**Background**

Builders of display and semiconductor tools need a wafer transfer robot that moves glass panels, and wafers on carrier plates of the same size, between cassettes and process stations. It works in room air in a clean room. We supply it to machine builders, who hang it from the deck of their own tool. Volume is 150 a year.

**Goals**

- Carry a panel of 370 × 470 mm and up to 2 kg, held from below by vacuum.
- Take the panel's middle at least 680 mm from the turning axis, along a straight radius, without turning the panel.
- With the panel drawn in, turn within a radius of 400 mm.
- Turn through 300° in all and lift by 380 mm.
- Reach 160°/s in turning, 220 mm/s in lifting and 1 m/s in radial travel.
- Return the panel's middle to within 0.1 mm.
- Under full payload, the far end of the panel's support sinks no more than 3 mm.
- If power fails, the panel stays held and sinks no more than 1 mm.

**Constraints**

- Deck: a hole of 292 mm and three M6 bolts, evenly spaced on a 313.7 mm circle.
- At most 740 mm below the deck's top face, and 155 mm above it when lowered.
- At most 50 kg.
- Customers' own end effectors fit four M5 screws on a 50.8 mm circle.
- Supply: 48 V for motors and 24 V for control, 250 W continuous. The robot carries an 8W8 D-sub plug and a 50-way D-sub socket for the existing controller's cables.
- House vacuum of 60 to 80 kPa below atmosphere, through small hose.
- No open source of particles above the deck. Charge on the panel must drain to earth.
- Service from one side, below the deck, with the robot hanging in place.

---

## What the panel and the deck ask for

The panel's middle sits 350 mm in front of the wrist, so 680 mm of reach needs 330 mm of wrist travel forward. Turning within 400 mm needs travel backward too. With the wrist 293 mm behind the axis, the fork's back and the panel's far corners both lie about 347 mm out. The arm must therefore pass over its own centre.

The payload at full reach gives 2 × 9.81 × 0.768 = 15 N m at the column. The arm's own weight brings this to about 40 N m, an estimate.

## Going straight through the centre

| Choice | Option | Result at the brief's limits |
|---|---|---|
| Radial travel | Rail slide | Fits, but leaves over 600 mm of open rail under the panel |
| | Two equal links | Closed joints; chosen |
| Elbow drive | Motor at the elbow | 146 mm motor on a 27 mm link is 173 mm, over the 155 allowed |
| | Belts from a standing pulley | Nothing tall above the deck; chosen |
| Radial motor | On the lifting carriage | Body 74 mm taller for the same lift, 1 kg more to lift, and motor leads in the moving cable loop |
| | On the turning cage, through a ball spline | 672 mm; chosen |

Links of 166 mm would just reach, but at 85°, where the fork hardly moves for a given shoulder speed. Links of 210 mm reach the same station at 52°, with 62% of peak speed left. Their full travel is 418 mm forward and 414 mm back.

A fixed 92-tooth shoulder pulley drives 46 teeth at the elbow. A 23-tooth pulley there drives 46 at the wrist. The elbow turns twice as far as the shoulder, the wrist turns back, and the fork keeps its heading.

## Finding 432 mm of lift in 672 mm of body

The height adds up as 122 mm for base, theta bearings and lower belts, 7 mm of clearance, 81 mm of carriage, 432 mm of stroke, 7 mm of clearance, and 23 mm to the flange.

The carriage runs on two size 15 rails and is lifted by a 16 × 5 mm ball screw. It carries a fixed hollow shaft, 45 mm outside and 33 inside. Around this turns an 80 mm tube, on bearings 536 mm apart, which carries the arm. The payload tilts the tube by 15,100 × 536 / (3 × 193,000 × 143,000) = 0.0001 rad, or 0.08 mm at the panel.

The lifted weight hangs up to 92 mm from the screw and adds 177 × 0.092 = 16 N m. If all 56 N m fell on the rail blocks' 41 mm spacing, each of the four blocks would see about 680 N. The elbow bearings, 26 mm apart, see about 770 N each from an estimated 20 N m.

## Three motors inside the turning cage

All axes use the same 48 V brushed servo motor, 0.2 N m rated and 4,000 rpm.

| Axis | Reduction | Allowed, rated / peak | Need | Motor speed |
|---|---|---|---|---|
| Shoulder | 89.4:1, four belts | 7 / 8 N m | 4.2 kg × 2 m/s² × 0.42 m = 3.5 N m, plus links | 2,460 rpm at 165°/s |
| Theta | 27.8:1, two belts | 5 / 7.5 N m | 5 N m for 5 rad/s², allowing 1 kg m² with the arm drawn in | 835 rpm at 180°/s |
| Z | 4 mm per turn | 280 / 800 N | about 18 kg × 9.81 = 177 N | 3,810 rpm at 254 mm/s |

On shoulder and theta, the amplifiers' current limits set the peak, to spare the belts. At 8 N m the third shoulder belt carries 4 N m / 28.6 mm = 140 N, against 230 N allowed.

Only Z can fall, so only Z has a brake. It needs 177 × 0.005 / 2π = 0.14 N m and has 0.6. When power goes, a relay puts resistors across the other two motors. Urethane buffers end every stroke.

## Holding and earthing the glass

Two tines, 261 mm apart, taper from 9 to 4 mm. Four pads with lips 25 mm inside hold 4 × 491 × 0.06 = 118 N at the weakest vacuum, against 20 N of weight. The valve is open to vacuum when unpowered.

The pads are conductive. Grease in the wrist bearings and earth wires along the hose are meant to complete the path.

## Cables and hose through four moving joints

Turning is less than one revolution, so no slip ring is needed. Trunks, hose and earth wire make three turns inside the theta spindle, and these tighten or open by about a sixth. A rolling loop follows the lift. The hose climbs the fixed shaft, crosses the shoulder pulley in a guide, and loops once inside the elbow.

## Pieces for 150 robots a year

This volume suits machining and sheet work without moulds or dies.

| Pieces | Material | Process and what it asks |
|---|---|---|
| Plates, flange, carriage, links, crossbar | 6061-T6 | Milled; inside corners keep a cutter's radius |
| Tines | 7075-T6 | Milled, the taper on an angle plate |
| Drum, hubs, hanging ring, large pulleys | 6061-T6 | Turned, and hobbed where toothed; arm pulleys timed to a pin or dowel hole |
| Shafts, wrist post, most spacers | 303 stainless | Turned |
| Fixed shaft, outer tube | 304 stainless | Tube, ground or bored at the seats |
| Shell, covers, brackets | 5052-H32 | Laser-cut, then rolled, bent or left flat |
| Hose guides, loop clamp | Acetal | Milled |
| Interface board | FR4 | Etched and soldered |

Motors, encoders, brake, screw, spline, rails, bearings, belts, most small pulleys, valve, switches and plugs are bought.

## Building it, and getting back in

The cage grows upward from the transmission plate: spindle, ball screw, rails, carriage, spline, column, then posts, motors and upper disc. It goes onto the base, followed by shell, flange and hanging ring. The wrist is pressed on while the outer link lies flat on an anvil, so no pressing force crosses the elbow bearings. Arm belts are laid with the links folded. The elbow pulley can be turned within its screws' play to square the fork, and is then reamed and pinned. Once the hose is laid, the elbow's cover is bonded on from below.

An access cover closes an 81° opening over the full height. Turning the cage brings motors, board and valve to it. The third shoulder belt and the tube belt are shut in by the spline and the column. Renewing them means removing arm, hanging ring, flange, upper disc and carriage deck. This comes of keeping the radial motor off the carriage, and stays open until the buyer answers the question on service in the last table. Theta's last belt runs round the drum, so it needs the base taken off and the trunk cables freed. The cage stands on that base and would drop out of a hanging robot, so a hanging ring of 118 mm, screwed to the cage's top collar, reaches 8.5 mm over the edge of the flange's 101 mm bore. It turns 1 mm clear of the flange; with the base off, the cage sinks by that much and hangs, about 30 kg on six M3 screws. The model that follows doesn't have the fan named under particles, which holds up its release. The arm's two belts are reached from above the deck.

## Verdict on each target

| Target | Verdict |
|---|---|
| 2 kg panel held by vacuum | Met: 118 N of hold |
| Reach 680 mm, straight | Met: 768 mm |
| Turning radius 400 mm | Met: 347 mm |
| Turn 300°, lift 380 mm | Met: 335°, 432 mm |
| 160°/s, 220 mm/s, 1 m/s | Met by gearing: 180°/s, 254 mm/s, 1.2 m/s at mid-stroke; acceleration to be tested |
| Return within 0.1 mm | To be tested, and at risk: 0.02 mm of play in theta's last belt is worth 0.24 mm at the panel, and 0.1 mm in its first belt another 0.47 mm, if load reverses across them. The existing controller must be set to end each theta and shoulder move with a slow creep from the same side, which costs cycle time |
| Support sinks 3 mm at most | To be tested; estimate 2 mm for the tines alone. What crossbar, wrist, links and column add at the tips is to be worked out before release |
| Power failure | Panel stays held: met while the house vacuum lasts. Sink of 1 mm: to be tested; estimate 0.15 mm from standstill, which rests on the brake's setting time. When lowering at 254 mm/s, the panel passes 1 mm in 4 ms, too soon for the brake. Question to the buyer: does the limit cover a cut in mid-move? |
| Deck fit | Met: cover screws reach 145 mm radius in a 146 mm hole; the hose barb goes on after lowering |
| 740 mm below, 155 above | Met: 672 and 138 mm |
| 50 kg | To be weighed; estimate 39 kg |
| End effector screws | Met: four M5 on 50.8 mm |
| Supply and plugs | Plugs met. 250 W to be tested: rated outputs total 107 W, plus 24 W of control and the fan's load |
| 60 to 80 kPa, small hose | Met: pads sized at 60 kPa, 3 mm hose |
| Particles | Missed, and to be tested once mended: the 1 mm gaps round the tube and the elbow and wrist hubs have no bellows or seal, so a filtered fan in the base must draw air in at them; its flow and 24 V load are to be worked out. Column, theta, elbow and wrist bearings are sealed. The elbow's hose cup would be open below over 61 mm, so a bonded cover of 74 mm closes it. The slot into the cup ends 48 mm from the elbow's axis, inside the 50 mm radius of the ring that shuts it from below |
| Charge to earth | To be tested: the path crosses bonded pads and joints on anodised pieces, and levelling parts the tines from the crossbar, all but at their screws. Anodising insulates, so the pads' seats, these joints and the tine screws' holes must be masked from it, and the pads bonded with conductive adhesive; the model calls for neither yet. The test allows 10 MΩ from pad to earth: with about 200 pF between panel and tines, charge that reaches the pads is gone in 5 × 2 = 10 ms |
| Service from one side | Missed for the third shoulder belt, the tube belt, theta's last belt and the arm's belts; met for motors, board and valve. Question to the buyer: may the first two be renewed with the robot lifted out of the deck, theta's from beneath and the arm's from above? |

design.py (build123d, millimetres) builds the pieces and their assembly, and ends with product, the parts list, where each made piece names the folder of its shop programs. Its other words: bodies: what moves as one, the first standing still; joins: how the copies of a body hold; joints: a tree, each at 0 in the pose drawn; couples: gears, screws, belts and cables; cables: drawn only; order: each copy with the way it comes from, and how far; show: about six seconds of the product at work; stands: false if it is held, hung or bolted down; mounted: what a wall, door or bench holds; yearly: how many are made in a year; spec: the ratings, loads, sizes and flows of such a product; drives: what moves each axis; tools: tool points with their payload; unit: two parts of one bought reducer or screw; tolerances: datums, sizes and fits that matter, by piece. Part 1 of 5:

FILE: design.py
"""Flange-hung R-theta-Z wafer and panel transfer robot, lowered and folded."""

import math
from functools import cache
from typing import NamedTuple

from build123d import *


# ---------------------------------------------------------------- axes
THETA_RANGE = 167.5
Z_STROKE = 432
R_RANGE = (-80, 85)  # of the shoulder; the wrist lies 2 x LINK x sin(angle) from the centre line
LINK = 210
PAYLOAD_KG = 2

# ---------------------------------------------------------------- body
BODY_R, BODY_H, SHELL_T, COVER_T = 140, 672, 6, 1.5
INSIDE_R = BODY_R - SHELL_T
RIM_R, RIM_LEAD_IN, BASE_LIP = INSIDE_R - 0.05, 0.8, 2  # the open shell springs over the rims, and stands between the base's lip and the flange
COVER_STRIP_T, PEG_HOLE = 1, 7
BODY_TURN = -2  # the plugs face this way
OPENING, COVER_HALF, COVER_ROW, LAND_HALF = 40.5, 47.7, 45, 36  # half angles about the plugs
COVER_SCREW_Z = [42 + 84 * k for k in range(8)]
RIM_ANGLES = [10 + 20 * k for k in range(-9, 9)]
RIM_Z = (7, BODY_H - 6)
TIE_SCREWS = [(-52, 106), (65, 106)]
WINDOW_W, WINDOW_Z, WINDOW_R = 102, (20, 70), 5
INLET_Y, INLET_Z, INLET_SLOT_W, INLET_SLOT_Z = 66, 28, 16, (17, 42)
INLET_X, INLET_W, INLET_H = (100, 112), 16, 24
BASE_T = 14
FLANGE_D, FLANGE_T, SPIGOT_H, SPIGOT_R = 335, 12, 13, 123
FLANGE_Z = BODY_H - SPIGOT_H
FLANGE_BOSS_R, FLANGE_POCKET = 70, 18
DECK_PCD, DECK_JACK_ANGLE = 313.7, 5
BLOCK_X, BLOCK_W, BLOCK_H = 110, 97, 58
POWER_X, POWER_Z, POWER_PITCH = 124, 54, 63.5  # D-sub shell size 4 (8W8)
SIGNAL_X, SIGNAL_Z, SIGNAL_PITCH = 119, 31, 61.1  # D-sub shell size 5 (50-way)
POWER_REAR, SIGNAL_REAR, REAR_PLAY = (57.7, 10.7), (55.3, 13.6), 0.7  # their rear shells, to MIL-DTL-24308
GUARD_W, GUARD_H, GUARD_WING, GUARD_T = 84, 18, 8, 1
HOOD_ROOM = (GUARD_W + 5, 26)  # of the pocket, across and round each plug
INLET_EXTENSION = 10

# ---------------------------------------------------------------- bearings and fits
RING_PRESS, DOWEL_PRESS = 0.01, 0.02  # bearing rings sit in K7 and on k5, and against a shoulder


class Bearing(NamedTuple):
    bore: float
    outside: float
    width: float

    @property
    def journal(self):
        return self.bore + RING_PRESS

    @property
    def seat(self):
        return self.outside - RING_PRESS

    @property
    def slip(self):
        return self.bore - RING_PRESS


B6900, B7000, B6805, B6806 = Bearing(10, 22, 6), Bearing(10, 26, 8), Bearing(25, 37, 7), Bearing(30, 42, 7)
B6807, B6809, B6816, B6820 = Bearing(35, 47, 7), Bearing(45, 58, 7), Bearing(80, 100, 10), Bearing(100, 125, 13)
IDLER, WIDE_IDLER = Bearing(10, 30, 12), Bearing(10, 30, 24)  # 30 is the least for the back of a T5 belt
LEAD_IN = 0.5
CLAMP_GAP = 0.4  # a clamp ring bears on the stack of inner rings and spacer, clear of the shaft's end with the narrowest rings of ISO 492
CAP_GAP = 0.7  # the same in the arm, where the rings of a matched pair may be narrower still
END_WASHER = (4.3, 12, 3)  # it spans a bearing's bore under one screw
PILOT_PLAY, DOWEL_PLAY = 0.04, 0.02
WAVE_H = 1.5  # a floating ring rests on a wave spring of this fitted height
BUFFER, R_BUFFER, BUFFER_POCKET = (18, 12), (10, 12), 21  # cellular urethane, which gives two thirds of its length


class Toothing(NamedTuple):
    name: str
    pitch: float
    cord: float  # pitch diameter less outside diameter
    tooth: tuple  # of the belt: width at its root and at its tip, height
    play: float  # of that tooth in its groove
    back: float  # thickness of the belt behind its teeth
    module: float = 0  # of the hob
    flank: float = 20  # its pressure angle


MXL, T2 = Toothing("MXL", 2.032, 0.51, (1.14, 0.76, 0.51), 0.1, 0.6, 0.6), Toothing("T2.5", 2.5, 0.5, (1.5, 1, 0.7), 0.05, 0.6, 0.8)
T5, AT5 = Toothing("T5", 5, 0.85, (2.65, 1.8, 1.2), 0.02, 1, 1.5, 14.5), Toothing("AT5", 5, 1.22, (3.6, 2.5, 1.2), 0.02, 1.5)
PINION, WHEEL = (MXL, 18), (MXL, 110)  # first stage of R and of theta
R2_SMALL, R2_LARGE = (T2, 24), (T2, 78)
R3_SMALL, R3_LARGE = (AT5, 16), (AT5, 36)
R4_SMALL, R4_LARGE = (T5, 26), (T5, 52)
THETA_SMALL, THETA_LARGE = (T5, 18), (T5, 82)
Z_SMALL, Z_LARGE, Z_LEAD = (T5, 16), (T5, 20), 5
SHOULDER_TEETH, ELBOW_TEETH = (T5, 92), (T5, 46)
POST_TEETH, WRIST_TEETH = (T5, 23), (T5, 46)
SHOULDER_TIMING, ELBOW_TIMING = 1.4, 6.4  # a groove of each standing pulley leads its first screw by this angle, so that the belts mesh with the links folded and the fork square

# ---------------------------------------------------------------- theta
DRUM_Z, DRUM_D, DRUM_H, DRUM_TEETH_H, DRUM_PCD = 12, 122, 83, 18, 112
DRUM_WINDOW, TRUNK_CLAMP_X, TRUNK_CLAMP_PITCH = (30, 22), (67, 73), 15
THETA_BEARING_Z = (44, DRUM_Z + DRUM_H - B6816.width)
SPINDLE_D, SPINDLE_BORE, SPINDLE_PCD, CLAMP_PCD, CLAMP_T = 86, 62, 73, 70, 5
SPINDLE_WINDOW, SPINDLE_WINDOW_ANGLE = (22, 18), 150
THETA_BELT_Z, THETA_BELT_W = 85, 16
RECESS = 2  # depth of the pilot recesses
THETA_SWITCH_R, THETA_SWITCH_ANGLE, THETA_SWITCH_SPLAY = 86, 95, 9.7  # they trip 0.5 degrees past the range
THETA_STOP_R, DOG_ANGLE, RIB_W = 109, -48, 7  # the dog meets a buffer on the flange's rib 1.2 degrees past the range
DOG_BLADE, DOG_FOOT, DOG_PITCH = (22, 9, 24), (22, 44, 8), 32

# ---------------------------------------------------------------- cage; its x points between the two posts
CAGE_TURN = 225
CAGE_R, PLATE_Z, PLATE_T, DISC_Z, DISC_T = 128, 112, 10, 649, 8
PLATE_TOP, DISC_TOP = PLATE_Z + PLATE_T, DISC_Z + DISC_T
BAR_H = DISC_Z - PLATE_TOP
POST_R, POST_ANGLE, POST_SECTION = 119, 20, (12, 19)
BAR_X, BAR_Y, RAIL_Y = (-105, -88), (36, 73), 52
RAIL_W, RAIL_H, RAIL_L, RAIL_PITCH = 15, 12.5, 526, 60  # size 15 profile rail
BLOCK_SIZE, RAIL_STACK, RAIL_BLOCK_PITCH, RAIL_BLOCK_Z = (34, 40), 24, 26, (149, 190)
# Shafts, motors and idlers stand where belts of stock lengths put them, in the middle of their adjustment
FRONT_SHAFT, LEFT_SHAFT, SPLINE, THETA_SHAFT, SCREW = (85.1, -1.6), (63.1, -63), (20.4, -76.1), (-28.7, 85.7), (-92, 0)
R_MOTOR, THETA_MOTOR, Z_MOTOR = (59.9, 52.3), (29.4, 98.6), (-35, -97)
THETA_MOTOR_TURN, Z_MOTOR_TURN = 119, 135
UPPER_BELT_Z, LOWER_BELT_Z = 145, 103
HUB_D, HUB_H, HUB_FLANGE, HUB_PCD, HUB_FLOAT = 28, 14, (43, 5), 36, 0.5
SHAFT_END_D, SHAFT_FLANGE, SHAFT_PCD, FLAT = 8, (27, 6), 20, 0.5
CROSS_PIN, STOCK_HUB = (3, 16), 6.5  # a pin crosses the middle of a stock pulley's hub
WHEEL_W, WHEEL_WEB, SPACER = 12, 5, (13, 2.5)
MOTOR_D, MOTOR_L, MOTOR_PILOT, MOTOR_PCD, MOTOR_SHAFT, ENCODER_H = 52, 122, 30, 42, (6, 28), 24
MOTOR_NM, MOTOR_SLIDE, MOUNT_H = 0.2, 2, UPPER_BELT_Z - LOWER_BELT_Z
HOUSING_D, HOUSING_H, HOUSING_PILOT, HOUSING_PCD, BRAKE_H, BRAKE_PCD = 50, 14, (32, 5), 42, 14, 40
SCREW_D, NUT_D, NUT_L, NUT_PCD, SPLINE_D, SPLINE_NUT = 16, 28, 42, 38, 13, (24, 36)
COLLAR_D, COLLAR_BORE, COLLAR_PCD, TOP_BEARING_Z = 107, 82, 93, 662
HANG_RING_D, HANG_RING_T, HANG_GAP, HANG_PCD = 118, 4, 1, 91  # with the base off, the cage hangs on the flange by this ring
HARNESS_NOTCH, CABLE_NOTCH_Z = (-76, 90), 90
Z_SWITCH, Z_FLAG_Z = (-72, -80), (134.8, 204.2)  # the switches trip 0.5 past the stroke
LOW_BUFFERS, HIGH_BUFFERS, Z_BUFFER_SINK = [(-54, -20), (-54, 20)], [(-57, -36), (-57, 36)], 6  # met 1 past the stroke, they give 6
SWITCH_PITCH, FLAG_SIZE, FLAG_HOLES, FLAG_T = 19, (24, 14, 7), (12, 20), 1
TRAY_X, TRAY_Z, TRAY_T, TRAY_SCREW_SPAN = (-103, 48), (322, 456), 3, 60
BOARD_SIZE, BOARD_AT, BOARD_T, BOARD_EDGE, STANDOFF_H = (92, 120), (-36, 390), 1.6, 4, 10
VALVE_AT, SENSOR_AT = (31, 382), (31, 440)
LOOP_CLAMP, LOOP_CLAMP_Z, TIE_Z = (26, 10, 42), 380, 302
PLATE_EARTHS = [(-62, 8), (95.6, 64.6)]  # under the plate, and on it

# ---------------------------------------------------------------- carriage and column
CARRIAGE_Z, FLOOR_T, WEB_H, WALL_T, CARRIAGE_HALF = 129, 9, 29, 16, 71
WALL_X = BAR_X[1] + RAIL_STACK
DECK_Z, DECK_T, DECK_BOSS_R = 201, 9, 28
FLOOR_HALF, TONGUE_X, BOSS_R = 42, 50, 28
HOSE_WAY, HOSE_WAY_ANGLE = 6, -30  # drilled through the floor to the inner shaft
TUBE_PULLEY_Z, TUBE_PULLEY_H, R_BELT_W = 163, 22, 20
TUBE_Z = TUBE_PULLEY_Z + TUBE_PULLEY_H
TUBE_D, TUBE_WALL, TUBE_TOP, TUBE_SEAT = 80, 4, 690, (72.4, 22)
TUBE_IDLER, TUBE_IDLER_TURN = (-25, -54), 120
HEAD_H, HEAD_PCD, COLUMN_BORE = 16, 69, 54
GROOVE, GROOVE_ANGLE = (4.5, 2), 22.5
SHAFT_Z, SHAFT_BORE, COLUMN_PCD = (138, 728), 33, 39
R_SWITCH_R, R_SWITCH_ANGLE, R_STOP_R, R_STOP_PLAY = 46, -44, 37.5, 2  # the lug meets a buffer 2 degrees past the range
R_FLAG_PCD, R_FLAG_T, R_LUG, R_VANE = 68, 4, (31, 13.5), (1.5, 20)  # the lug's inner radius and depth, the vane's thickness and depth

# ---------------------------------------------------------------- arm
SHOULDER_R, ELBOW_R, LINK_WALL, LINK_FLOOR, LID_T = 88, 50.5, 10.5, 6, 2
INNER_Z, INNER_H, BARREL_UP, BARREL_DOWN, BARREL_RAMP = 704, 35, 7, 4, 18
OUTER_Z, OUTER_H = 751, 27
LID_EDGE, LID_SCREW_EDGE = 2.5, 7.5
RING_D, RING_T, RING_BORE, RING_PCD = 100, 4, 61, 82
CUP_WINDOW = (6, 4, 7.4)  # in the cup's wall, just over the ring: height, length between the ends' centres, level
HOSE_DOWN = (45, 33)  # from the elbow's axis, where the hose turns down and where it levels out
ELBOW_COVER = (74, 0.5)  # it lies inside the heads of the ring's screws
RING_Z = INNER_Z - BARREL_DOWN - RING_T
CUP_D, CUP_H = 68, 22
INNER_BELT_Z, OUTER_BELT_Z, ARM_BELT_W = 726.5, 766.5, 9
INNER_IDLER, OUTER_IDLER, IDLER_THROW = (112, -40.8), (105, 18.5), 1.75
ELBOW_BEARING_Z, WRIST_BEARING_Z = (719, 745), (761.5, 775.5)
NECK_D, NECK_RECESS, WRIST_PCD = 64, 1.5, 50.8
STEM_PCD, STEM_BORE, STEM_CAP_D, STEM_SPIGOT = 18.5, 12, 28.5, 2
WRIST_FOOT, WRIST_FOOT_PCD = (46, 5.5), 36
NOSE_D, NOSE_L, NOSE_SEAL, NOSE_GROOVE = 8, 10, (5.5, 1.5), (5.5, 2)  # the wrist's rotary vacuum joint
NIPPLE, NIPPLE_SINK, NIPPLE_Z = (2.4, 30), 8, 758.8
SHOULDER_PULLEY_Z, SHOULDER_SKIRT_D = (721, 732), 51
SHOULDER_GUIDE, ELBOW_GUIDE = (14, 78), (8, 36)  # where a hose guide begins, and its foot
GUIDE_W, GUIDE_T, GUIDE_FOOT, GUIDE_CHANNEL = 8, 4, (18, 11.5), (5, 3)
INNER_EARTH, OUTER_EARTH, EARTH_BOSS = (125, -14), (84, -14), (6, 12)

# ---------------------------------------------------------------- fork
FORK_Z, BAR_T, BAR_HALF, BAR_FRONT, BAR_BACK, BAR_ROUND, BAR_KNEE = 785, 25, 156, 58, 4, 54, 38
SEAT_DEPTH, TINE_X, TINE_ROOT, TINE_TIP = 9, 130.5, 24, 530
TINE_W, TINE_PAD_W, TINE_T, TINE_TIP_T = 38, 51, 9, 4  # with the payload the tips sink 2
TINE_SCREWS, TINE_JACKS = [(-14.5, 34), (14.5, 34), (0, 51)], [(0, 29), (-14.5, 52), (14.5, 52)]
STRIP_W, STRIP_Y, STRIP_T = 25, (60, 514), 0.5
PORT, CHANNEL = (-7.25, 43), (6, 1.6)
PAD_Y, PAD_D, PAD_T, PAD_FOOT, PAD_SINK = (210, 490), 26, 3, 20, 0.8
TINE_SLOPE = math.degrees(math.atan((TINE_T - TINE_TIP_T) / (TINE_TIP - BAR_FRONT)))

# ---------------------------------------------------------------- screws
PITCH = {3: 0.5, 4: 0.7, 5: 0.8, 6: 1.0}
CLEARANCE = {3: 3.4, 4: 4.5, 5: 5.5, 6: 6.6}
COUNTERBORE = {3: 6, 4: 8, 5: 10}
COUNTERSINK = 2.24  # ISO 10642 head, in diameters
DRILL_POINT = 118

FLIP = Rot(180, 0, 0)
BODY, CAGE = Rot(0, 0, BODY_TURN), Rot(0, 0, CAGE_TURN)
INNER, OUTER, FORK = Pos(0, 0, INNER_Z), Pos(LINK, 0, OUTER_Z) * Rot(0, 0, 180), Pos(0, 0, FORK_Z)


# ================================================================ helpers
def polar(r, angle, centre=(0, 0)):
    return centre[0] + r * math.cos(math.radians(angle)), centre[1] + r * math.sin(math.radians(angle))


def heading(a, b):
    return math.degrees(math.atan2(b[1] - a[1], b[0] - a[0]))


def ring(d, count, start=0, centre=(0, 0)):
    return [polar(d / 2, start + 360 * k / count, centre) for k in range(count)]


def on_top(z, points):
    return [Pos(x, y, z) for x, y in points]


def under(z, points):
    return [Pos(x, y, z) * FLIP for x, y in points]


def facing(way, points):
    return [Location(Plane(origin=p, z_dir=way)) for p in points]


def radial(r, spots):
    """Places on a cylinder, looking outward; a spot is an angle and a height."""
    return [Rot(0, 0, angle) * Pos(r, 0, z) * Rot(0, 90, 0) for angle, z in spots]


def chamfered(profile):
    """Corners (diameter, z[, chamfer]) of a turned section, as points (radius, z)."""
    corners, points = [Vector(p[0] / 2, p[1]) for p in profile], []
    for k, (p, here) in enumerate(zip(profile, corners)):
        sides = (corners[k - 1], corners[(k + 1) % len(corners)])
        points += [here + (side - here).normalized() * p[2] for side in sides] if len(p) > 2 else [here]
    return [(p.X, p.Y) for p in points]


def turned(profile):
    """The solid of a turned section, about z."""
    return Solid.revolve(Face(Wire.make_polygon([(r, 0, z) for r, z in chamfered(profile)])), 360, Axis.Z)


def tube_section(bore, outside, z0, z1, edge=0):
    corners = [(bore, z0), (outside, z0), (outside, z1), (bore, z1)]
    return [(*p, edge) if edge and p[0] else p for p in corners]


class Holes(NamedTuple):
    """Like holes. Each place is a mouth, its z pointing out of the work."""

    kind: str  # tapped, drilled, reamed, counterbored, countersunk or bored
    d: float
    depth: float
    places: list
    through: bool = True
    head: float = 0  # diameter of the counterbore or countersink
    sink: float = 0  # depth of the counterbore

    @property
    def drill(self):
        return {"tapped": round(self.d - PITCH.get(self.d, 0), 2), "reamed": round(self.d - 0.2, 1)}.get(self.kind, self.d)

    @property
    def drill_depth(self):
        return self.depth + (0 if self.through else {"tapped": 2.5 * PITCH.get(self.d, 0), "reamed": 1}.get(self.kind, 0))

    def tool(self):
        over = 0.5  # the tool starts above the mouth
        side = [(self.d, over)]
        if self.kind == "counterbored":
            side = [(self.head, over), (self.head, -self.sink), (self.d, -self.sink)]
        elif self.head:
            side = [(self.head + 2 * over, over), (self.d, (self.d - self.head) / 2)]
        side.append((self.d, -self.depth))
        if self.drill_depth > self.depth:
            side += [(self.drill, -self.depth), (self.drill, -self.drill_depth)]
        point = 0 if self.through else self.drill / 2 / math.tan(math.radians(DRILL_POINT / 2))
        return turned([(0, over), *side, (0, -self.drill_depth - point)])

    def seats(self, frame=Pos()):
        """Where the screws' heads bear."""
        return [frame * place * Pos(0, 0, -self.sink) for place in self.places]


def tapped(d, depth, places, through=False):
    return Holes("tapped", d, depth, places, through)


def drilled(d, depth, places, through=True):
    return Holes("drilled", d, depth, places, through)


def reamed(d, depth, places, through=False):
    return Holes("reamed", d, depth, places, through)


def dowel_seat(d, depth, places, through=False):
    return reamed(d - DOWEL_PRESS, depth, places, through)


def dowel_hole(d, depth, places, through=True):
    return reamed(d + DOWEL_PLAY, depth, places, through)


def clearance(d, depth, places):
    return drilled(CLEARANCE[d], depth, places)


def counterbored(d, depth, sink, places):
    return Holes("counterbored", CLEARANCE[d], depth, places, True, COUNTERBORE[d], sink)


def countersunk(d, depth, places):
    return Holes("countersunk", CLEARANCE[d], depth, places, True, COUNTERSINK * d)


def bored(d, depth, places):
    """A flat-bottomed seat or pilot with its lead-in."""
    return Holes("bored", d, depth, places, True, d + 2 * LEAD_IN)


def cut_holes(table):
    for holes in table.values():
        with Locations(*holes.places):
            add(holes.tool(), mode=Mode.SUBTRACT)


def slab(sketch, z0, z1, mode=Mode.ADD):
    extrude(Pos(0, 0, z0) * sketch, amount=z1 - z0, dir=(0, 0, 1), mode=mode)


def outline(*corners):
    """A face through corners (x, y[, fillet radius])."""
    with BuildSketch() as face:
        Polygon(*[c[:2] for c in corners], align=None)
        for x, y, r in (c for c in corners if len(c) > 2):
            fillet(face.vertices().sort_by_distance((x, y, 0))[0], r)
    return face.sketch


def disc(r, *centres):
    with BuildSketch() as face:
        with Locations(*(centres or [(0, 0)])):
            Circle(r)
    return face.sketch


def oblong(x0, x1, y0, y1, r=0):
    return outline(*[(x, y, r) if r else (x, y) for x, y in ((x0, y0), (x1, y0), (x1, y1), (x0, y1))])


def slot(width, a, b):
    with BuildSketch() as face:
        with Locations(((a[0] + b[0]) / 2, (a[1] + b[1]) / 2)):
            SlotCenterToCenter(math.dist(a, b), width, rotation=heading(a, b))
    return face.sketch


def sector(r, a0, a1):
    """A wedge that reaches past radius r."""
    return outline((0, 0), *[polar(2 * r, a0 + (a1 - a0) * k / 4) for k in range(5)])


def runs_of(wheels):
    """The straight runs of a band round wheels (centre, radius), anticlockwise; a negative radius presses on its back."""
    runs = []
    for (a, ra), (b, rb) in zip(wheels, wheels[1:] + wheels[:1]):
        normal = heading(a, b) - math.degrees(math.acos((ra - rb) / math.dist(a, b)))
        runs.append((polar(ra, normal, a), polar(rb, normal, b)))
    return runs


def wrapped(wheels):
    """The face inside that band."""
    runs = runs_of(wheels)
    with BuildSketch() as face:
        with BuildLine():
            for (start, end), (onward, _) in zip(runs, runs[1:] + runs[:1]):
                Line(start, end)
                TangentArc(end, onward, tangent=Vector(end) - Vector(start))
        make_face()
    return face.sketch


def pitch_d(pulley):
    return pulley[0].pitch * pulley[1] / math.pi


def tip_d(pulley):
    return round(pitch_d(pulley) - pulley[0].cord, 2)


def involute(angle):
    return math.tan(angle) - angle


def half_gap(pulley, shift, radius):
    """Half the angle, in radians, that a hobbed groove spans at a radius."""
    (toothing, teeth), angle = pulley, math.radians(pulley[0].flank)
    local = math.acos(min(1, toothing.module * teeth / 2 * math.cos(angle) / radius))
    return (math.pi / 2 - 2 * shift * math.tan(angle)) / teeth + involute(local) - involute(angle)


def hob_shift(pulley):
    """The profile shift at which the hob's groove just takes the belt's tooth."""
    (toothing, teeth), top = pulley, tip_d(pulley) / 2
    root, tip, high = toothing.tooth
    spare = min(half_gap(pulley, 0, r) - (width + toothing.play) / 2 / r for width, r in ((root, top), (tip, top - high)))
    return round(spare * teeth / 2 / math.tan(math.radians(toothing.flank)), 3)


def grooves(pulley):
    """The ring that the hob takes off a pulley."""
    # The belt's teeth seat in the grooves by their tips; the flanks are involute
    (toothing, teeth), shift = pulley, hob_shift(pulley)
    top, root = tip_d(pulley) / 2 + 0.1, toothing.module * (teeth / 2 + shift - 1.25)
    flanks = [[polar(r, 360 * k / teeth + side * math.degrees(half_gap(pulley, shift, r))) for r in (top, (top + root) / 2, root)][::-side] for k in range(teeth) for side in (-1, 1)]
    edges = [edge for points, onward in zip(flanks, flanks[1:] + flanks[:1]) for edge in (Edge.make_three_point_arc(*points), Edge.make_line(points[-1], onward[0]))]
    return Face(Wire.make_circle(top + 1), [Wire(edges)])


def angle_section(foot, blade, t):
    """A right-angled bend with an inner radius of one thickness: outer faces on the axes, the foot along x."""
    return outline((0, 0, 2 * t), (foot, 0), (foot, t), (t, t, t), (t, blade), (0, blade))


# ================================================================ body
SHELL_ANGLES = [a for a in RIM_ANGLES if abs(a) > OPENING]
LAND_ANGLES = [a for a in RIM_ANGLES if abs(a) < OPENING]
COVER_SPOTS = [(side * COVER_ROW, z) for side in (-1, 1) for z in COVER_SCREW_Z]


def rim_holes(z):
    return {"shell": tapped(3, 7.5, radial(RIM_R, [(a, z) for a in SHELL_ANGLES])), "cover": tapped(3, 8, radial(BODY_R, [(a, z) for a in LAND_ANGLES]))}


def rim_outline():
    """The round that the shell closes on; a land fills its opening and carries the cover."""
    with BuildSketch() as rim:
        Circle(BODY_R)
        add(sector(BODY_R, -LAND_HALF, LAND_HALF), mode=Mode.INTERSECT)
        Circle(RIM_R)
        fillet([v for v in rim.vertices() if abs(v.Y) > 1 and math.hypot(v.X, v.Y) < INSIDE_R + 1], 5.2)
    return rim.sketch


BLOCK_SCREWS = [(POWER_X - 2, 26 * k) for k in (-1.5, -0.5, 0.5, 1.5)]
INLET_SCREWS = [(sum(INLET_X) / 2, INLET_Y + side * 4.5) for side in (-1, 1)]
BASE_HOLES = {
    "pilot": bored(DRUM_D + PILOT_PLAY, BASE_T - DRUM_Z, on_top(BASE_T, [(0, 0)])),
    "drum": counterbored(5, DRUM_Z, 5.5, under(0, ring(DRUM_PCD, 6, 30))),
    "block": counterbored(3, BASE_T, 4, under(0, BLOCK_SCREWS)),
    "inlet": counterbored(3, BASE_T, 4, under(0, INLET_SCREWS)),
    "clamp": tapped(3, 7, on_top(BASE_T, ring(TRUNK_CLAMP_PITCH, 2, 90, (TRUNK_CLAMP_X[0], 0)))),
    **rim_holes(RIM_Z[0]),
}


def make_base_plate():
    with BuildPart() as plate:
        slab(rim_outline(), 0, BASE_T)
        chamfer(plate.edges().group_by(Axis.Z)[-1], RIM_LEAD_IN)
        slab(disc(BODY_R), 0, BASE_LIP)
        cut_holes(BASE_HOLES)
    return plate.part


THETA_FLAG_ANGLE = CAGE_TURN + THETA_SWITCH_ANGLE - 180 - BODY_TURN
RIB_ANGLE = CAGE_TURN + DOG_ANGLE - 180 - BODY_TURN
TOP_SEAT = TOP_BEARING_Z + B6820.width - FLANGE_Z
FLANGE_H = SPIGOT_H + FLANGE_T
FLANGE_HOLES = {
    "bearing": bored(B6820.seat, TOP_SEAT, under(0, [(0, 0)])),
    "deck": clearance(6, FLANGE_T, under(SPIGOT_H, ring(DECK_PCD, 3))),
    "jack": tapped(6, FLANGE_T, under(SPIGOT_H, ring(DECK_PCD, 3, DECK_JACK_ANGLE) + ring(DECK_PCD, 3, -DECK_JACK_ANGLE)), True),
    "flag": tapped(3, FLANGE_H - FLANGE_POCKET, under(FLANGE_POCKET, [polar(THETA_SWITCH_R - FLAG_T / 2 + r, THETA_FLAG_ANGLE) for r in FLAG_HOLES]), True),
    **rim_holes(RIM_Z[1] - FLANGE_Z),
}


def make_top_flange():
    with BuildPart() as flange:
        slab(rim_outline(), 0, SPIGOT_H)
        chamfer(flange.edges().group_by(Axis.Z)[0], RIM_LEAD_IN)
        slab(disc(FLANGE_D / 2), SPIGOT_H, FLANGE_H)
        with BuildSketch() as pocket:
            Circle(SPIGOT_R)
            Circle(FLANGE_BOSS_R, mode=Mode.SUBTRACT)
            add(Rot(0, 0, RIB_ANGLE) * oblong(THETA_STOP_R - BUFFER[0] / 2, BODY_R, -RIB_W / 2, RIB_W / 2), mode=Mode.SUBTRACT)  # the rib of theta's stop
            fillet(pocket.vertices().sort_by_distance((*polar(SPIGOT_R, RIB_ANGLE), 0))[:2], 4.2)
        extrude(amount=FLANGE_POCKET, mode=Mode.SUBTRACT)
        slab(disc(B6820.outside / 2 - 3.5), 0, TOP_SEAT + 1, Mode.SUBTRACT)  # the shoulder touches the outer ring only
        slab(disc(B6820.bore / 2 + 0.5), 0, FLANGE_H, Mode.SUBTRACT)  # narrow running gap round the collar
        cut_holes(FLANGE_HOLES)
    return flange.part


SHELL_HOLES = {
    "rim": countersunk(3, SHELL_T + 1, radial(BODY_R, [(a, z) for z in RIM_Z for a in SHELL_ANGLES])),
    "cover": tapped(3, SHELL_T + 1, radial(BODY_R, COVER_SPOTS), True),
    "tie": tapped(3, SHELL_T + 1, radial(BODY_R, TIE_SCREWS), True),
}


def make_shell():
    with BuildPart() as shell:
        with BuildSketch(Plane.XY.offset(BASE_LIP)):
            Circle(BODY_R)
            Circle(INSIDE_R, mode=Mode.SUBTRACT)
            add(sector(BODY_R, -OPENING, OPENING), mode=Mode.SUBTRACT)
        extrude(amount=BODY_H - BASE_LIP)
        cut_holes(SHELL_HOLES)
    return shell.part


COVER_HOLES = {
    "rows": clearance(3, COVER_T + 1, radial(BODY_R + COVER_T, COVER_SPOTS)),
    "rim": clearance(3, COVER_T + 1, radial(BODY_R + COVER_T, [(a, RIM_Z[0]) for a in LAND_ANGLES])),
    # The top row lies inside the deck's hole: its heads are pegs that the cover hangs on, and stay in when it comes off
    "pegs": drilled(PEG_HOLE, COVER_T + 1, radial(BODY_R + COVER_T, [(a, RIM_Z[1]) for a in LAND_ANGLES])),
}
WINDOW_HALF = math.degrees(math.asin(WINDOW_W / 2 / BODY_R))
INLET_ANGLE = math.degrees(math.asin(INLET_Y / BODY_R))


def make_access_cover():
    with BuildPart() as cover:
        with BuildSketch():
            Circle(BODY_R + COVER_T)
            Circle(BODY_R, mode=Mode.SUBTRACT)
            add(sector(BODY_R, -COVER_HALF, COVER_HALF), mode=Mode.INTERSECT)
        extrude(amount=BODY_H)
        # The window's sides are square to the sheet, as cut in the flat
        flare = WINDOW_W / 2 / math.cos(math.radians(WINDOW_HALF)) / BODY_R
        loft([Plane.YZ.offset(x) * oblong(-x * flare, x * flare, *WINDOW_Z, WINDOW_R) for x in (BODY_R - 20, BODY_R + 10)], mode=Mode.SUBTRACT)
        ends = [(0, INLET_SLOT_Z[0] + INLET_SLOT_W / 2), (0, INLET_SLOT_Z[1] - INLET_SLOT_W / 2)]
        extrude(Rot(0, 0, INLET_ANGLE) * (Plane.YZ.offset(BODY_R) * slot(INLET_SLOT_W, *ends)), amount=5, both=True, mode=Mode.SUBTRACT)
        cut_holes(COVER_HOLES)
    return cover.part


STRIP_R = BODY_R + COVER_T + COVER_STRIP_T
COVER_STRIP_HOLES = {"screws": clearance(3, COVER_STRIP_T + 1, radial(STRIP_R, [(COVER_ROW, z) for z in COVER_SCREW_Z]))}


def make_cover_strip():
    with BuildPart() as strip:
        with BuildSketch():
            Circle(STRIP_R)
            Circle(STRIP_R - COVER_STRIP_T, mode=Mode.SUBTRACT)
            add(sector(BODY_R, OPENING, COVER_HALF), mode=Mode.INTERSECT)
        extrude(amount=BODY_H)
        cut_holes(COVER_STRIP_HOLES)
    return strip.part


POWER_CUT, SIGNAL_CUT = ((long + REAR_PLAY, high + REAR_PLAY) for long, high in (POWER_REAR, SIGNAL_REAR))
CUT_R, POCKET_Z = 2.7, (WINDOW_Z[0], POWER_Z + HOOD_ROOM[1] / 2)
CONNECTOR_HOLES = {
    "foot": tapped(3, POCKET_Z[0] - BASE_T, under(0, BLOCK_SCREWS), True),
    "power": tapped(3, POWER_X - BLOCK_X, facing((1, 0, 0), [(POWER_X, side * POWER_PITCH / 2, POWER_Z - BASE_T) for side in (-1, 1)]), True),
    "signal": tapped(3, SIGNAL_X - BLOCK_X, facing((1, 0, 0), [(SIGNAL_X, side * SIGNAL_PITCH / 2, SIGNAL_Z - BASE_T) for side in (-1, 1)]), True),
    "earth": tapped(4, 7.5, on_top(BLOCK_H, [(BLOCK_X + 7, 30)])),
}


def centred(size, y, r):
    return oblong(-size[0] / 2, size[0] / 2, y - size[1] / 2, y + size[1] / 2, r)


def make_connector_block():
    with BuildPart() as block:
        with BuildSketch():
            Circle(INSIDE_R)
            add(oblong(BLOCK_X, BODY_R, -BLOCK_W / 2, BLOCK_W / 2), mode=Mode.INTERSECT)
        extrude(amount=BLOCK_H)
        for x, top in ((POWER_X, POCKET_Z[1]), (SIGNAL_X, SIGNAL_Z + HOOD_ROOM[1] / 2)):  # one pocket in two steps takes both hoods
            extrude(Plane.YZ.offset(x) * oblong(-HOOD_ROOM[0] / 2, HOOD_ROOM[0] / 2, POCKET_Z[0] - BASE_T, top - BASE_T, CUT_R), amount=30, dir=(1, 0, 0), mode=Mode.SUBTRACT)
        for size, z in ((POWER_CUT, POWER_Z), (SIGNAL_CUT, SIGNAL_Z)):
            extrude(Plane.YZ.offset(BLOCK_X) * centred(size, z - BASE_T, CUT_R), amount=30, dir=(1, 0, 0), mode=Mode.SUBTRACT)
        cut_holes(CONNECTOR_HOLES)
    return block.part


def make_connector_guard():
    with BuildPart() as guard:
        half = Plane.XZ * (Pos(-GUARD_W / 2, 0) * angle_section(GUARD_W / 2, GUARD_WING, GUARD_T))
        extrude(half, amount=GUARD_H / 2, both=True)
        mirror(about=Plane.YZ)
        slab(centred(SIGNAL_CUT, 0, CUT_R), 0, GUARD_T, Mode.SUBTRACT)
        slab(disc(1.55, *ring(SIGNAL_PITCH, 2)), 0, GUARD_T, Mode.SUBTRACT)
    return guard.part


INLET_HOLES = {
    "foot": tapped(3, 7.5, under(0, INLET_SCREWS)),
    "port": tapped(5, INLET_X[1] - INLET_X[0], facing((1, 0, 0), [(INLET_X[1], INLET_Y, INLET_Z - BASE_T)]), True),
}


def make_inlet_block():
    with BuildPart() as block:
        slab(oblong(*INLET_X, INLET_Y - INLET_W / 2, INLET_Y + INLET_W / 2, 1), 0, INLET_H)
        cut_holes(INLET_HOLES)
    return block.part


# ================================================================ theta
DRUM_SEAT = THETA_BEARING_Z[0] - DRUM_Z
DRUM_PROFILE = [
    (B6816.outside + 1, 0, LEAD_IN), (DRUM_D, 0, LEAD_IN), (DRUM_D, DRUM_H - DRUM_TEETH_H), (tip_d(THETA_LARGE), DRUM_H - DRUM_TEETH_H), (tip_d(THETA_LARGE), DRUM_H),
    (B6816.seat, DRUM_H, LEAD_IN), (B6816.seat, DRUM_H - B6816.width), (94, DRUM_H - B6816.width), (94, DRUM_SEAT + B6816.width), (B6816.seat, DRUM_SEAT + B6816.width), (B6816.seat, DRUM_SEAT), (B6816.outside + 1, DRUM_SEAT - 1),
]
DRUM_HOLES = {"foot": tapped(5, 11, under(0, ring(DRUM_PCD, 6, 30)))}


def make_theta_drum():
    with BuildPart() as drum:
        add(turned(DRUM_PROFILE))
        slab(grooves(THETA_LARGE), DRUM_H - DRUM_TEETH_H, DRUM_H, Mode.SUBTRACT)
        slab(oblong(0, DRUM_D, -DRUM_WINDOW[0] / 2, DRUM_WINDOW[0] / 2), 0, DRUM_WINDOW[1], Mode.SUBTRACT)  # cable way
        cut_holes(DRUM_HOLES)
    return drum.part


SPINDLE_H, SPINDLE_NECK = PLATE_Z + RECESS - THETA_BEARING_Z[0], DRUM_Z + DRUM_H - THETA_BEARING_Z[0]
SPINDLE_SCREWS = ring(SPINDLE_PCD, 6, SPINDLE_WINDOW_ANGLE + 30)
SPINDLE_PROFILE = [(SPINDLE_BORE, CLAMP_GAP, 1), (B6816.journal, CLAMP_GAP, 1), (B6816.journal, SPINDLE_NECK), (SPINDLE_D, SPINDLE_NECK), (SPINDLE_D, SPINDLE_H, LEAD_IN), (SPINDLE_BORE, SPINDLE_H, LEAD_IN)]
SPINDLE_HOLES = {"plate": tapped(5, 10, on_top(SPINDLE_H, SPINDLE_SCREWS)), "ring": tapped(4, 9, under(CLAMP_GAP, ring(CLAMP_PCD, 4)))}


def make_theta_spindle():
    with BuildPart() as spindle:
        add(turned(SPINDLE_PROFILE))
        window = Rot(0, 0, SPINDLE_WINDOW_ANGLE) * oblong(0, SPINDLE_D, -SPINDLE_WINDOW[0] / 2, SPINDLE_WINDOW[0] / 2)
        slab(window, SPINDLE_H - SPINDLE_WINDOW[1], SPINDLE_H, Mode.SUBTRACT)  # cable way
        cut_holes(SPINDLE_HOLES)
    return spindle.part


CLAMP_PROFILE = tube_section(SPINDLE_BORE, SPINDLE_D, 0, CLAMP_T, LEAD_IN)
CLAMP_HOLES = {"screws": clearance(4, CLAMP_T, under(0, ring(CLAMP_PCD, 4)))}


def make_theta_clamp_ring():
    with BuildPart() as clamp:
        add(turned(CLAMP_PROFILE))
        cut_holes(CLAMP_HOLES)
    return clamp.part


# ================================================================ cage
HUBS = [FRONT_SHAFT, LEFT_SHAFT, SPLINE, THETA_SHAFT]
POSTS = [polar(POST_R, side * POST_ANGLE) for side in (-1, 1)]
BAR_MID = (sum(BAR_X) / 2, sum(BAR_Y) / 2)
BAR_SCREW_OFFSET = 11
BAR_SCREWS = [(BAR_MID[0], side * BAR_MID[1] + k * BAR_SCREW_OFFSET) for side in (-1, 1) for k in (-1, 1)]
BAR_DOWELS = [(BAR_MID[0], side * BAR_MID[1]) for side in (-1, 1)]
R_MOTOR_TURN = heading(R_MOTOR, FRONT_SHAFT)
MOUNT_THROUGH, MOUNT_FOOT, MOUNT_SUNK = (90, 180), 225, 270  # the R motor's screws; the last lies over the drum, and stays in the mount
# Each motor slides along its belt: centre, the wheel that it drives, its screws
MOTOR_SEATS = [
    (R_MOTOR, FRONT_SHAFT, [polar(MOTOR_PCD / 2, R_MOTOR_TURN + a, R_MOTOR) for a in (*MOUNT_THROUGH, MOUNT_FOOT)]),
    (THETA_MOTOR, THETA_SHAFT, ring(MOTOR_PCD, 4, THETA_MOTOR_TURN, THETA_MOTOR)),
    (Z_MOTOR, SCREW, ring(MOTOR_PCD, 4, Z_MOTOR_TURN, Z_MOTOR)),
]
MOTOR_SINK = 5
PLATE_HOLES = {
    "pilot": bored(SPINDLE_D + PILOT_PLAY, RECESS, under(0, [(0, 0)])),
    "housing seat": bored(HOUSING_PILOT[0] + PILOT_PLAY, PLATE_T, on_top(PLATE_T, [SCREW])),
    "spline seat": bored(HUB_D + PILOT_PLAY, PLATE_T, on_top(PLATE_T, [SPLINE])),
    "spindle": countersunk(5, PLATE_T - RECESS, on_top(PLATE_T, SPINDLE_SCREWS)),
    "hubs": tapped(4, PLATE_T, on_top(PLATE_T, [p for hub in HUBS for p in ring(HUB_PCD, 4, 45, hub)]), True),
    "housing": counterbored(4, PLATE_T, MOTOR_SINK, under(0, ring(HOUSING_PCD, 3, 0, SCREW))),
    "bars": counterbored(5, PLATE_T, 5.5, under(0, BAR_SCREWS)),
    "posts": counterbored(5, PLATE_T, 5.5, under(0, POSTS)),
    "dowels": dowel_hole(4, PLATE_T, on_top(PLATE_T, BAR_DOWELS)),
    "earth": tapped(4, PLATE_T, on_top(PLATE_T, PLATE_EARTHS), True),
    "switch": tapped(3, PLATE_T, on_top(PLATE_T, ring(SWITCH_PITCH, 2, 0, Z_SWITCH)), True),
    "clamp": tapped(3, 7, under(0, ring(TRUNK_CLAMP_PITCH, 2, SPINDLE_WINDOW_ANGLE + 90, polar(TRUNK_CLAMP_X[1], SPINDLE_WINDOW_ANGLE)))),
}


def make_transmission_plate():
    with BuildPart() as plate:
        slab(disc(CAGE_R), 0, PLATE_T)
        slab(disc(20), 0, PLATE_T, Mode.SUBTRACT)
        slab(disc(HUB_D / 2 + HUB_FLOAT + 0.1, FRONT_SHAFT, LEFT_SHAFT, THETA_SHAFT), 0, PLATE_T, Mode.SUBTRACT)  # these hubs shift to tension their belts
        slab(disc(BUFFER_POCKET / 2, *LOW_BUFFERS), PLATE_T - Z_BUFFER_SINK, PLATE_T, Mode.SUBTRACT)
        slab(slot(26, HARNESS_NOTCH, polar(20, heading((0, 0), HARNESS_NOTCH), HARNESS_NOTCH)), 0, PLATE_T, Mode.SUBTRACT)
        for motor, wheel, screws in MOTOR_SEATS:
            way = heading(motor, wheel)
            for width, depth, centres in ((CLEARANCE[4], PLATE_T, screws), (COUNTERBORE[4], MOTOR_SINK, screws), (MOTOR_PILOT + 0.4, PLATE_T, [motor] * (motor != R_MOTOR))):
                for centre in centres:
                    slab(slot(width, polar(MOTOR_SLIDE / 2, way, centre), polar(-MOTOR_SLIDE / 2, way, centre)), 0, depth, Mode.SUBTRACT)
        cut_holes(PLATE_HOLES)
    return plate.part


HUB_PROFILE = [
    (B6900.seat, -PLATE_T, LEAD_IN), (HUB_D, -PLATE_T, LEAD_IN), (HUB_D, 0), (HUB_FLANGE[0], 0), (HUB_FLANGE[0], HUB_FLANGE[1], LEAD_IN), (HUB_D, HUB_FLANGE[1]), (HUB_D, HUB_H, LEAD_IN),
    (B6900.seat, HUB_H, LEAD_IN), (B6900.seat, HUB_H - B6900.width), (19, HUB_H - B6900.width), (19, B6900.width - PLATE_T), (B6900.seat, B6900.width - PLATE_T),
]
HUB_HOLES = {"screws": drilled(4 + 2 * HUB_FLOAT, HUB_FLANGE[1], on_top(HUB_FLANGE[1], ring(HUB_PCD, 4, 45)))}


def make_shaft_hub():
    with BuildPart() as hub:
        add(turned(HUB_PROFILE))
        cut_holes(HUB_HOLES)
    return hub.part


# The flanged shafts have their origin on the shoulder that meets the first bearing, and the journal below it
JOURNAL = PLATE_T + HUB_H
WHEEL_FACE = UPPER_BELT_Z + WHEEL_W / 2 - WHEEL_WEB - PLATE_TOP - HUB_H
SHAFT_HOLES = {"wheel": tapped(3, SHAFT_FLANGE[1], on_top(WHEEL_FACE, ring(SHAFT_PCD, 6)), True)}
SHAFT_COLLAR = [(B6900.journal, 0), (SPACER[0], 0), (SPACER[0], WHEEL_FACE - SHAFT_FLANGE[1]), (SHAFT_FLANGE[0], WHEEL_FACE - SHAFT_FLANGE[1]), (SHAFT_FLANGE[0], WHEEL_FACE, LEAD_IN), (B6900.bore, WHEEL_FACE)]
SHAFT_TAIL, THETA_NOSE = -JOURNAL - 22, 43
REDUCTION_PROFILE = [
    (0, SHAFT_TAIL), (SHAFT_END_D, SHAFT_TAIL, LEAD_IN), (SHAFT_END_D, -JOURNAL - 2), (B6900.journal, -JOURNAL - 2, LEAD_IN), *SHAFT_COLLAR, (B6900.bore, WHEEL_FACE + WHEEL_WEB, LEAD_IN), (0, WHEEL_FACE + WHEEL_WEB),
]
THETA_SHAFT_PROFILE = [(0, CLAMP_GAP - JOURNAL), (B6900.journal, CLAMP_GAP - JOURNAL, LEAD_IN), *SHAFT_COLLAR, (B6900.bore, THETA_NOSE, LEAD_IN), (0, THETA_NOSE)]


def pin_hole(d, z):
    """For a spring pin, across a shaft or hub of diameter d."""
    return drilled(CROSS_PIN[0], d + 0.5, radial(d / 2, [(0, z)]))


REDUCTION_HOLES = {**SHAFT_HOLES, "pin": pin_hole(SHAFT_END_D, SHAFT_TAIL + STOCK_HUB / 2)}
THETA_SHAFT_HOLES = {**SHAFT_HOLES, "end": tapped(4, 9, under(CLAMP_GAP - JOURNAL, [(0, 0)])), "pin": pin_hole(B6900.journal, THETA_NOSE - STOCK_HUB / 2)}


def make_reduction_shaft():
    with BuildPart() as shaft:
        add(turned(REDUCTION_PROFILE))
        cut_holes(REDUCTION_HOLES)
    return shaft.part


def make_theta_shaft():
    with BuildPart() as shaft:
        add(turned(THETA_SHAFT_PROFILE))
        cut_holes(THETA_SHAFT_HOLES)
    return shaft.part


def wheel_profile(pulley):
    """A dished timing wheel; its origin is the face that lies on the shaft's flange."""
    d, bore, rim = tip_d(pulley), B6900.bore + PILOT_PLAY, round(tip_d(pulley)) - 8
    return [(bore, 0, LEAD_IN), (rim, 0), (rim, WHEEL_WEB - WHEEL_W, LEAD_IN), (d, WHEEL_WEB - WHEEL_W), (d, WHEEL_WEB), (bore, WHEEL_WEB)]


WHEEL_HOLES = {"screws": clearance(3, WHEEL_WEB, on_top(WHEEL_WEB, ring(SHAFT_PCD, 6)))}


def dished_wheel(pulley):
    with BuildPart() as wheel:
        add(turned(wheel_profile(pulley)))
        slab(grooves(pulley), WHEEL_WEB - WHEEL_W, WHEEL_WEB, Mode.SUBTRACT)
        cut_holes(WHEEL_HOLES)
    return wheel.part


def make_first_stage_pulley():
    return dished_wheel(WHEEL)


def make_second_stage_pulley():
    return dished_wheel(R2_LARGE)


# A spacer between two inner rings takes the clamp's force. It is made to its housing's land; the fitter laps 0.02 off it for preload
HUB_SPACER_L, ARM_SPACER_L = JOURNAL - 2 * B6900.width, WRIST_BEARING_Z[1] - WRIST_BEARING_Z[0] - B6805.width
SPACER_PROFILE, HUB_SPACER_PROFILE = (tube_section(B6900.bore + 0.2, SPACER[0], 0, length) for length in (SPACER[1], HUB_SPACER_L))
ARM_SPACER_PROFILE = tube_section(B6805.bore + 0.2, STEM_CAP_D, 0, ARM_SPACER_L)
THETA_SPACER_PROFILE = tube_section(B6816.bore + 0.2, SPINDLE_D, 0, THETA_BEARING_Z[1] - THETA_BEARING_Z[0] - B6816.width)

def spacer(profile):
    with BuildPart() as sleeve:
        add(turned(profile))
    return sleeve.part


def make_bearing_spacer():
    return spacer(SPACER_PROFILE)


def make_hub_spacer():
    return spacer(HUB_SPACER_PROFILE)


def make_arm_spacer():
    return spacer(ARM_SPACER_PROFILE)


def make_theta_spacer():
    return spacer(THETA_SPACER_PROFILE)


MOUNT_HOLES = {
    "through": clearance(4, MOUNT_H, on_top(MOUNT_H, [polar(MOTOR_PCD / 2, a) for a in MOUNT_THROUGH])),
    "foot": tapped(4, 9, under(0, [polar(MOTOR_PCD / 2, MOUNT_FOOT)])),
    "sunk": counterbored(4, MOUNT_H, 4.5, under(0, [polar(MOTOR_PCD / 2, MOUNT_SUNK)])),
}
MOUNT_MOUTH = 68


def make_motor_mount():
    with BuildPart() as mount:
        with BuildSketch():
            Circle(MOTOR_D / 2)
            Circle(MOTOR_PILOT / 2 + 0.1, mode=Mode.SUBTRACT)
            add(sector(MOTOR_D, -MOUNT_MOUTH, MOUNT_MOUTH), mode=Mode.SUBTRACT)  # the belt leaves here
        extrude(amount=MOUNT_H)
        cut_holes(MOUNT_HOLES)
    return mount.part


SCREW_BEARING_Z = HOUSING_H - 2 * B7000.width
HOUSING_PROFILE = [
    (22, -HOUSING_PILOT[1], LEAD_IN), (HOUSING_PILOT[0], -HOUSING_PILOT[1], LEAD_IN), (HOUSING_PILOT[0], 0), (HOUSING_D, 0), (HOUSING_D, HOUSING_H, LEAD_IN),
    (B7000.seat, HOUSING_H, LEAD_IN), (B7000.seat, SCREW_BEARING_Z), (22, SCREW_BEARING_Z),
]
HOUSING_HOLES = {"foot": tapped(4, 9, under(0, ring(HOUSING_PCD, 3))), "brake": tapped(3, 7, on_top(HOUSING_H, ring(BRAKE_PCD, 3, 60)))}


def make_screw_housing():
    with BuildPart() as housing:
        add(turned(HOUSING_PROFILE))
        cut_holes(HOUSING_HOLES)
    return housing.part


LOOP_SCREW_Z = (-14, 14)
POST_HOLES = {
    "foot": tapped(5, 13, under(0, [(0, 0)])),
    "head": tapped(5, 13, on_top(BAR_H, [(0, 0)])),
    "clamp": tapped(3, 8, facing((0, -1, 0), [(0, -POST_SECTION[1] / 2, LOOP_CLAMP_Z - PLATE_TOP + z) for z in LOOP_SCREW_Z])),
}


def make_cage_post():
    with BuildPart() as post:
        Box(*POST_SECTION, BAR_H, align=(Align.CENTER, Align.CENTER, Align.MIN))
        cut_holes(POST_HOLES)
    return post.part


# The rail bar has its origin at its middle, and serves on the other side when turned end for end
BAR_SECTION = (BAR_X[1] - BAR_X[0], BAR_Y[1] - BAR_Y[0])
RAIL_SCREW_Z = [RAIL_PITCH * k for k in range(-4, 5)]
BAR_ENDS = [(0, side * BAR_SCREW_OFFSET) for side in (-1, 1)]
BAR_HOLES = {
    "rail": counterbored(5, BAR_SECTION[0], 8, facing((-1, 0, 0), [(-BAR_SECTION[0] / 2, RAIL_Y - BAR_MID[1], z) for z in RAIL_SCREW_Z])),
    "ends": tapped(5, 13, on_top(BAR_H / 2, BAR_ENDS) + under(-BAR_H / 2, BAR_ENDS)),
    "dowels": dowel_seat(4, 9, on_top(BAR_H / 2, [(0, 0)]) + under(-BAR_H / 2, [(0, 0)])),
    "tray": tapped(4, 9, facing((0, 1, 0), [(0, BAR_SECTION[1] / 2, side * TRAY_SCREW_SPAN / 2) for side in (-1, 1)])),
}


def make_rail_bar():
    with BuildPart() as bar:
        Box(*BAR_SECTION, BAR_H)
        for side in (-1, 1):  # the leads pass behind the bar in these notches
            notch = oblong(BAR_SECTION[1] / 2 - 10, BAR_SECTION[1], side * CABLE_NOTCH_Z - 13, side * CABLE_NOTCH_Z + 13, 4.2)
            extrude(Plane.YZ.offset(-BAR_SECTION[0] / 2) * notch, amount=8, dir=(1, 0, 0), mode=Mode.SUBTRACT)
        cut_holes(BAR_HOLES)
    return bar.part


DOG_PLACE = Rot(0, 0, DOG_ANGLE) * Pos(THETA_STOP_R, 0, 0)
DOG_HOLES = {"screws": tapped(5, DOG_FOOT[2], on_top(0, ring(DOG_PITCH, 2, 90)), True)}


def make_theta_stop_dog():
    """Its foot lies under the upper disc, and its blade stands up through a slot."""
    with BuildPart() as dog:
        slab(centred(DOG_FOOT[:2], 0, 2), -DOG_FOOT[2], 0)
        slab(centred(DOG_BLADE[:2], 0, 3.2), 0, DOG_BLADE[2])
        cut_holes(DOG_HOLES)
    return dog.part


THETA_SWITCH_ANGLES = [THETA_SWITCH_ANGLE + side * THETA_SWITCH_SPLAY for side in (-1, 1)]
DISC_HOLES = {
    "pilot": bored(COLLAR_D + PILOT_PLAY, RECESS, on_top(DISC_T, [(0, 0)])),
    "bearings": bored(B6900.outside + RING_PRESS, DISC_T, under(0, [SPLINE, SCREW])),
    "collar": countersunk(4, DISC_T - RECESS, under(0, ring(COLLAR_PCD, 4, 45))),
    "bars": countersunk(5, DISC_T, on_top(DISC_T, BAR_SCREWS + POSTS)),
    "dowels": dowel_hole(4, DISC_T, under(0, BAR_DOWELS)),
    "dog": countersunk(5, DISC_T, on_top(DISC_T, ring(DOG_PITCH, 2, DOG_ANGLE + 90, polar(THETA_STOP_R, DOG_ANGLE)))),
    "switches": tapped(3, DISC_T, on_top(DISC_T, [p for a in THETA_SWITCH_ANGLES for p in ring(SWITCH_PITCH, 2, a, polar(THETA_SWITCH_R, a))] + ring(SWITCH_PITCH, 2, 0, Z_SWITCH)), True),
    "leads": drilled(10, DISC_T, on_top(DISC_T, [polar(THETA_SWITCH_R, a) for a in THETA_SWITCH_ANGLES])),  # a lead's plug passes them
}


def make_upper_disc():
    with BuildPart() as upper:
        slab(disc(CAGE_R), 0, DISC_T)
        slab(disc(COLLAR_BORE / 2), 0, DISC_T, Mode.SUBTRACT)
        slab(disc(BUFFER_POCKET / 2, *HIGH_BUFFERS), 0, Z_BUFFER_SINK, Mode.SUBTRACT)
        slab(DOG_PLACE * centred([size + 0.2 for size in DOG_BLADE[:2]], 0, 3.2), 0, DISC_T, Mode.SUBTRACT)
        cut_holes(DISC_HOLES)
    return upper.part


COLLAR_Z = DISC_TOP - RECESS
COLLAR_H, COLLAR_STEP = BODY_H + FLANGE_T - COLLAR_Z, TOP_BEARING_Z - WAVE_H - COLLAR_Z
COLLAR_JOURNAL = B6820.bore - PILOT_PLAY  # the top bearing floats on it
COLLAR_PROFILE = [(COLLAR_BORE, 0, 1), (COLLAR_D, 0, LEAD_IN), (COLLAR_D, COLLAR_STEP), (COLLAR_JOURNAL, COLLAR_STEP), (COLLAR_JOURNAL, COLLAR_H, 1), (COLLAR_BORE, COLLAR_H, LEAD_IN)]
COLLAR_HOLES = {"screws": tapped(4, 8, under(0, ring(COLLAR_PCD, 4, 45))), "ring": tapped(3, 7, on_top(COLLAR_H, ring(HANG_PCD, 6)))}


def make_top_collar():
    with BuildPart() as collar:
        add(turned(COLLAR_PROFILE))
        cut_holes(COLLAR_HOLES)
    return collar.part


# The hanging ring has its origin on the collar's top, and turns clear of the flange
HANG_RING_H, HANG_LAND = HANG_GAP + HANG_RING_T, COLLAR_JOURNAL - 2
HANG_RING_PROFILE = [(COLLAR_BORE, 0), (HANG_LAND, 0), (HANG_LAND, HANG_GAP), (HANG_RING_D, HANG_GAP), (HANG_RING_D, HANG_RING_H, LEAD_IN), (COLLAR_BORE, HANG_RING_H, LEAD_IN)]
HANG_RING_HOLES = {"screws": countersunk(3, HANG_RING_H, on_top(HANG_RING_H, ring(HANG_PCD, 6)))}


def make_hanging_ring():
    with BuildPart() as hanging:
        add(turned(HANG_RING_PROFILE))
        cut_holes(HANG_RING_HOLES)
    return hanging.part


def make_switch_flag():
    foot, blade, width = FLAG_SIZE
    with BuildPart() as flag:
        extrude(Plane.XZ * angle_section(foot, blade, FLAG_T), amount=width / 2, both=True)
        slab(disc(CLEARANCE[3] / 2, *[(x, 0) for x in FLAG_HOLES]), 0, FLAG_T, Mode.SUBTRACT)
    return flag.part


# The tray lies flat in its own coordinates: x against the cage's x, y upward
BOARD_SCREWS = [(sx * (BOARD_SIZE[0] / 2 - BOARD_EDGE), sy * (BOARD_SIZE[1] / 2 - BOARD_EDGE)) for sx in (-1, 1) for sy in (-1, 1)]
VALVE_SCREWS, SENSOR_SCREWS = [(-8, -14), (8, 14)], [(-8, 0), (8, 0)]
STANDOFF_D = 4.2
TRAY_HOLES = {
    "bar": clearance(4, TRAY_T, on_top(TRAY_T, [(-BAR_MID[0], PLATE_TOP + BAR_H / 2 + side * TRAY_SCREW_SPAN / 2) for side in (-1, 1)])),
    "standoffs": drilled(STANDOFF_D, TRAY_T, on_top(TRAY_T, [(x - BOARD_AT[0], BOARD_AT[1] + y) for x, y in BOARD_SCREWS])),
    "valve": tapped(3, TRAY_T, on_top(TRAY_T, [(x - at[0], at[1] + y) for at, screws in ((VALVE_AT, VALVE_SCREWS), (SENSOR_AT, SENSOR_SCREWS)) for x, y in screws]), True),
}


def make_service_tray():
    with BuildPart() as tray:
        slab(oblong(-TRAY_X[1], -TRAY_X[0], *TRAY_Z, 4), 0, TRAY_T)
        cut_holes(TRAY_HOLES)
    return tray.part


BOARD_HOLE = 3.2
EDGE_SOCKETS = {"R motor": -33, "theta motor": -23.5, "power": -9, "signal": 14.5, "Z motor": 33}  # they face down
SOCKETS = {
    **{name: (x, -BOARD_SIZE[1] / 2) for name, x in EDGE_SOCKETS.items()},
    "R encoder": (-32, -26), "theta encoder": (-14, -26), "Z encoder": (6, -26), "brake": (26, -6), "Z low": (37, -18), "Z high": (30, 50),
    "valve": (-36, -6), "R home": (-36, 14), "vacuum": (-36, 32), "theta low": (-28, 50), "theta high": (-14, 50),
}
SOCKET_PEGS = [  # diameter, height over the lower edge, places along it
    (3, 4.65, [x + dx for name, x in EDGE_SOCKETS.items() for dx in {"power": (-2.35, 2.35), "signal": ()}.get(name, (0,))]),
    (1.65, 2.45, [EDGE_SOCKETS["signal"] + dx for dx in (-9.9, 9.9)]),
]
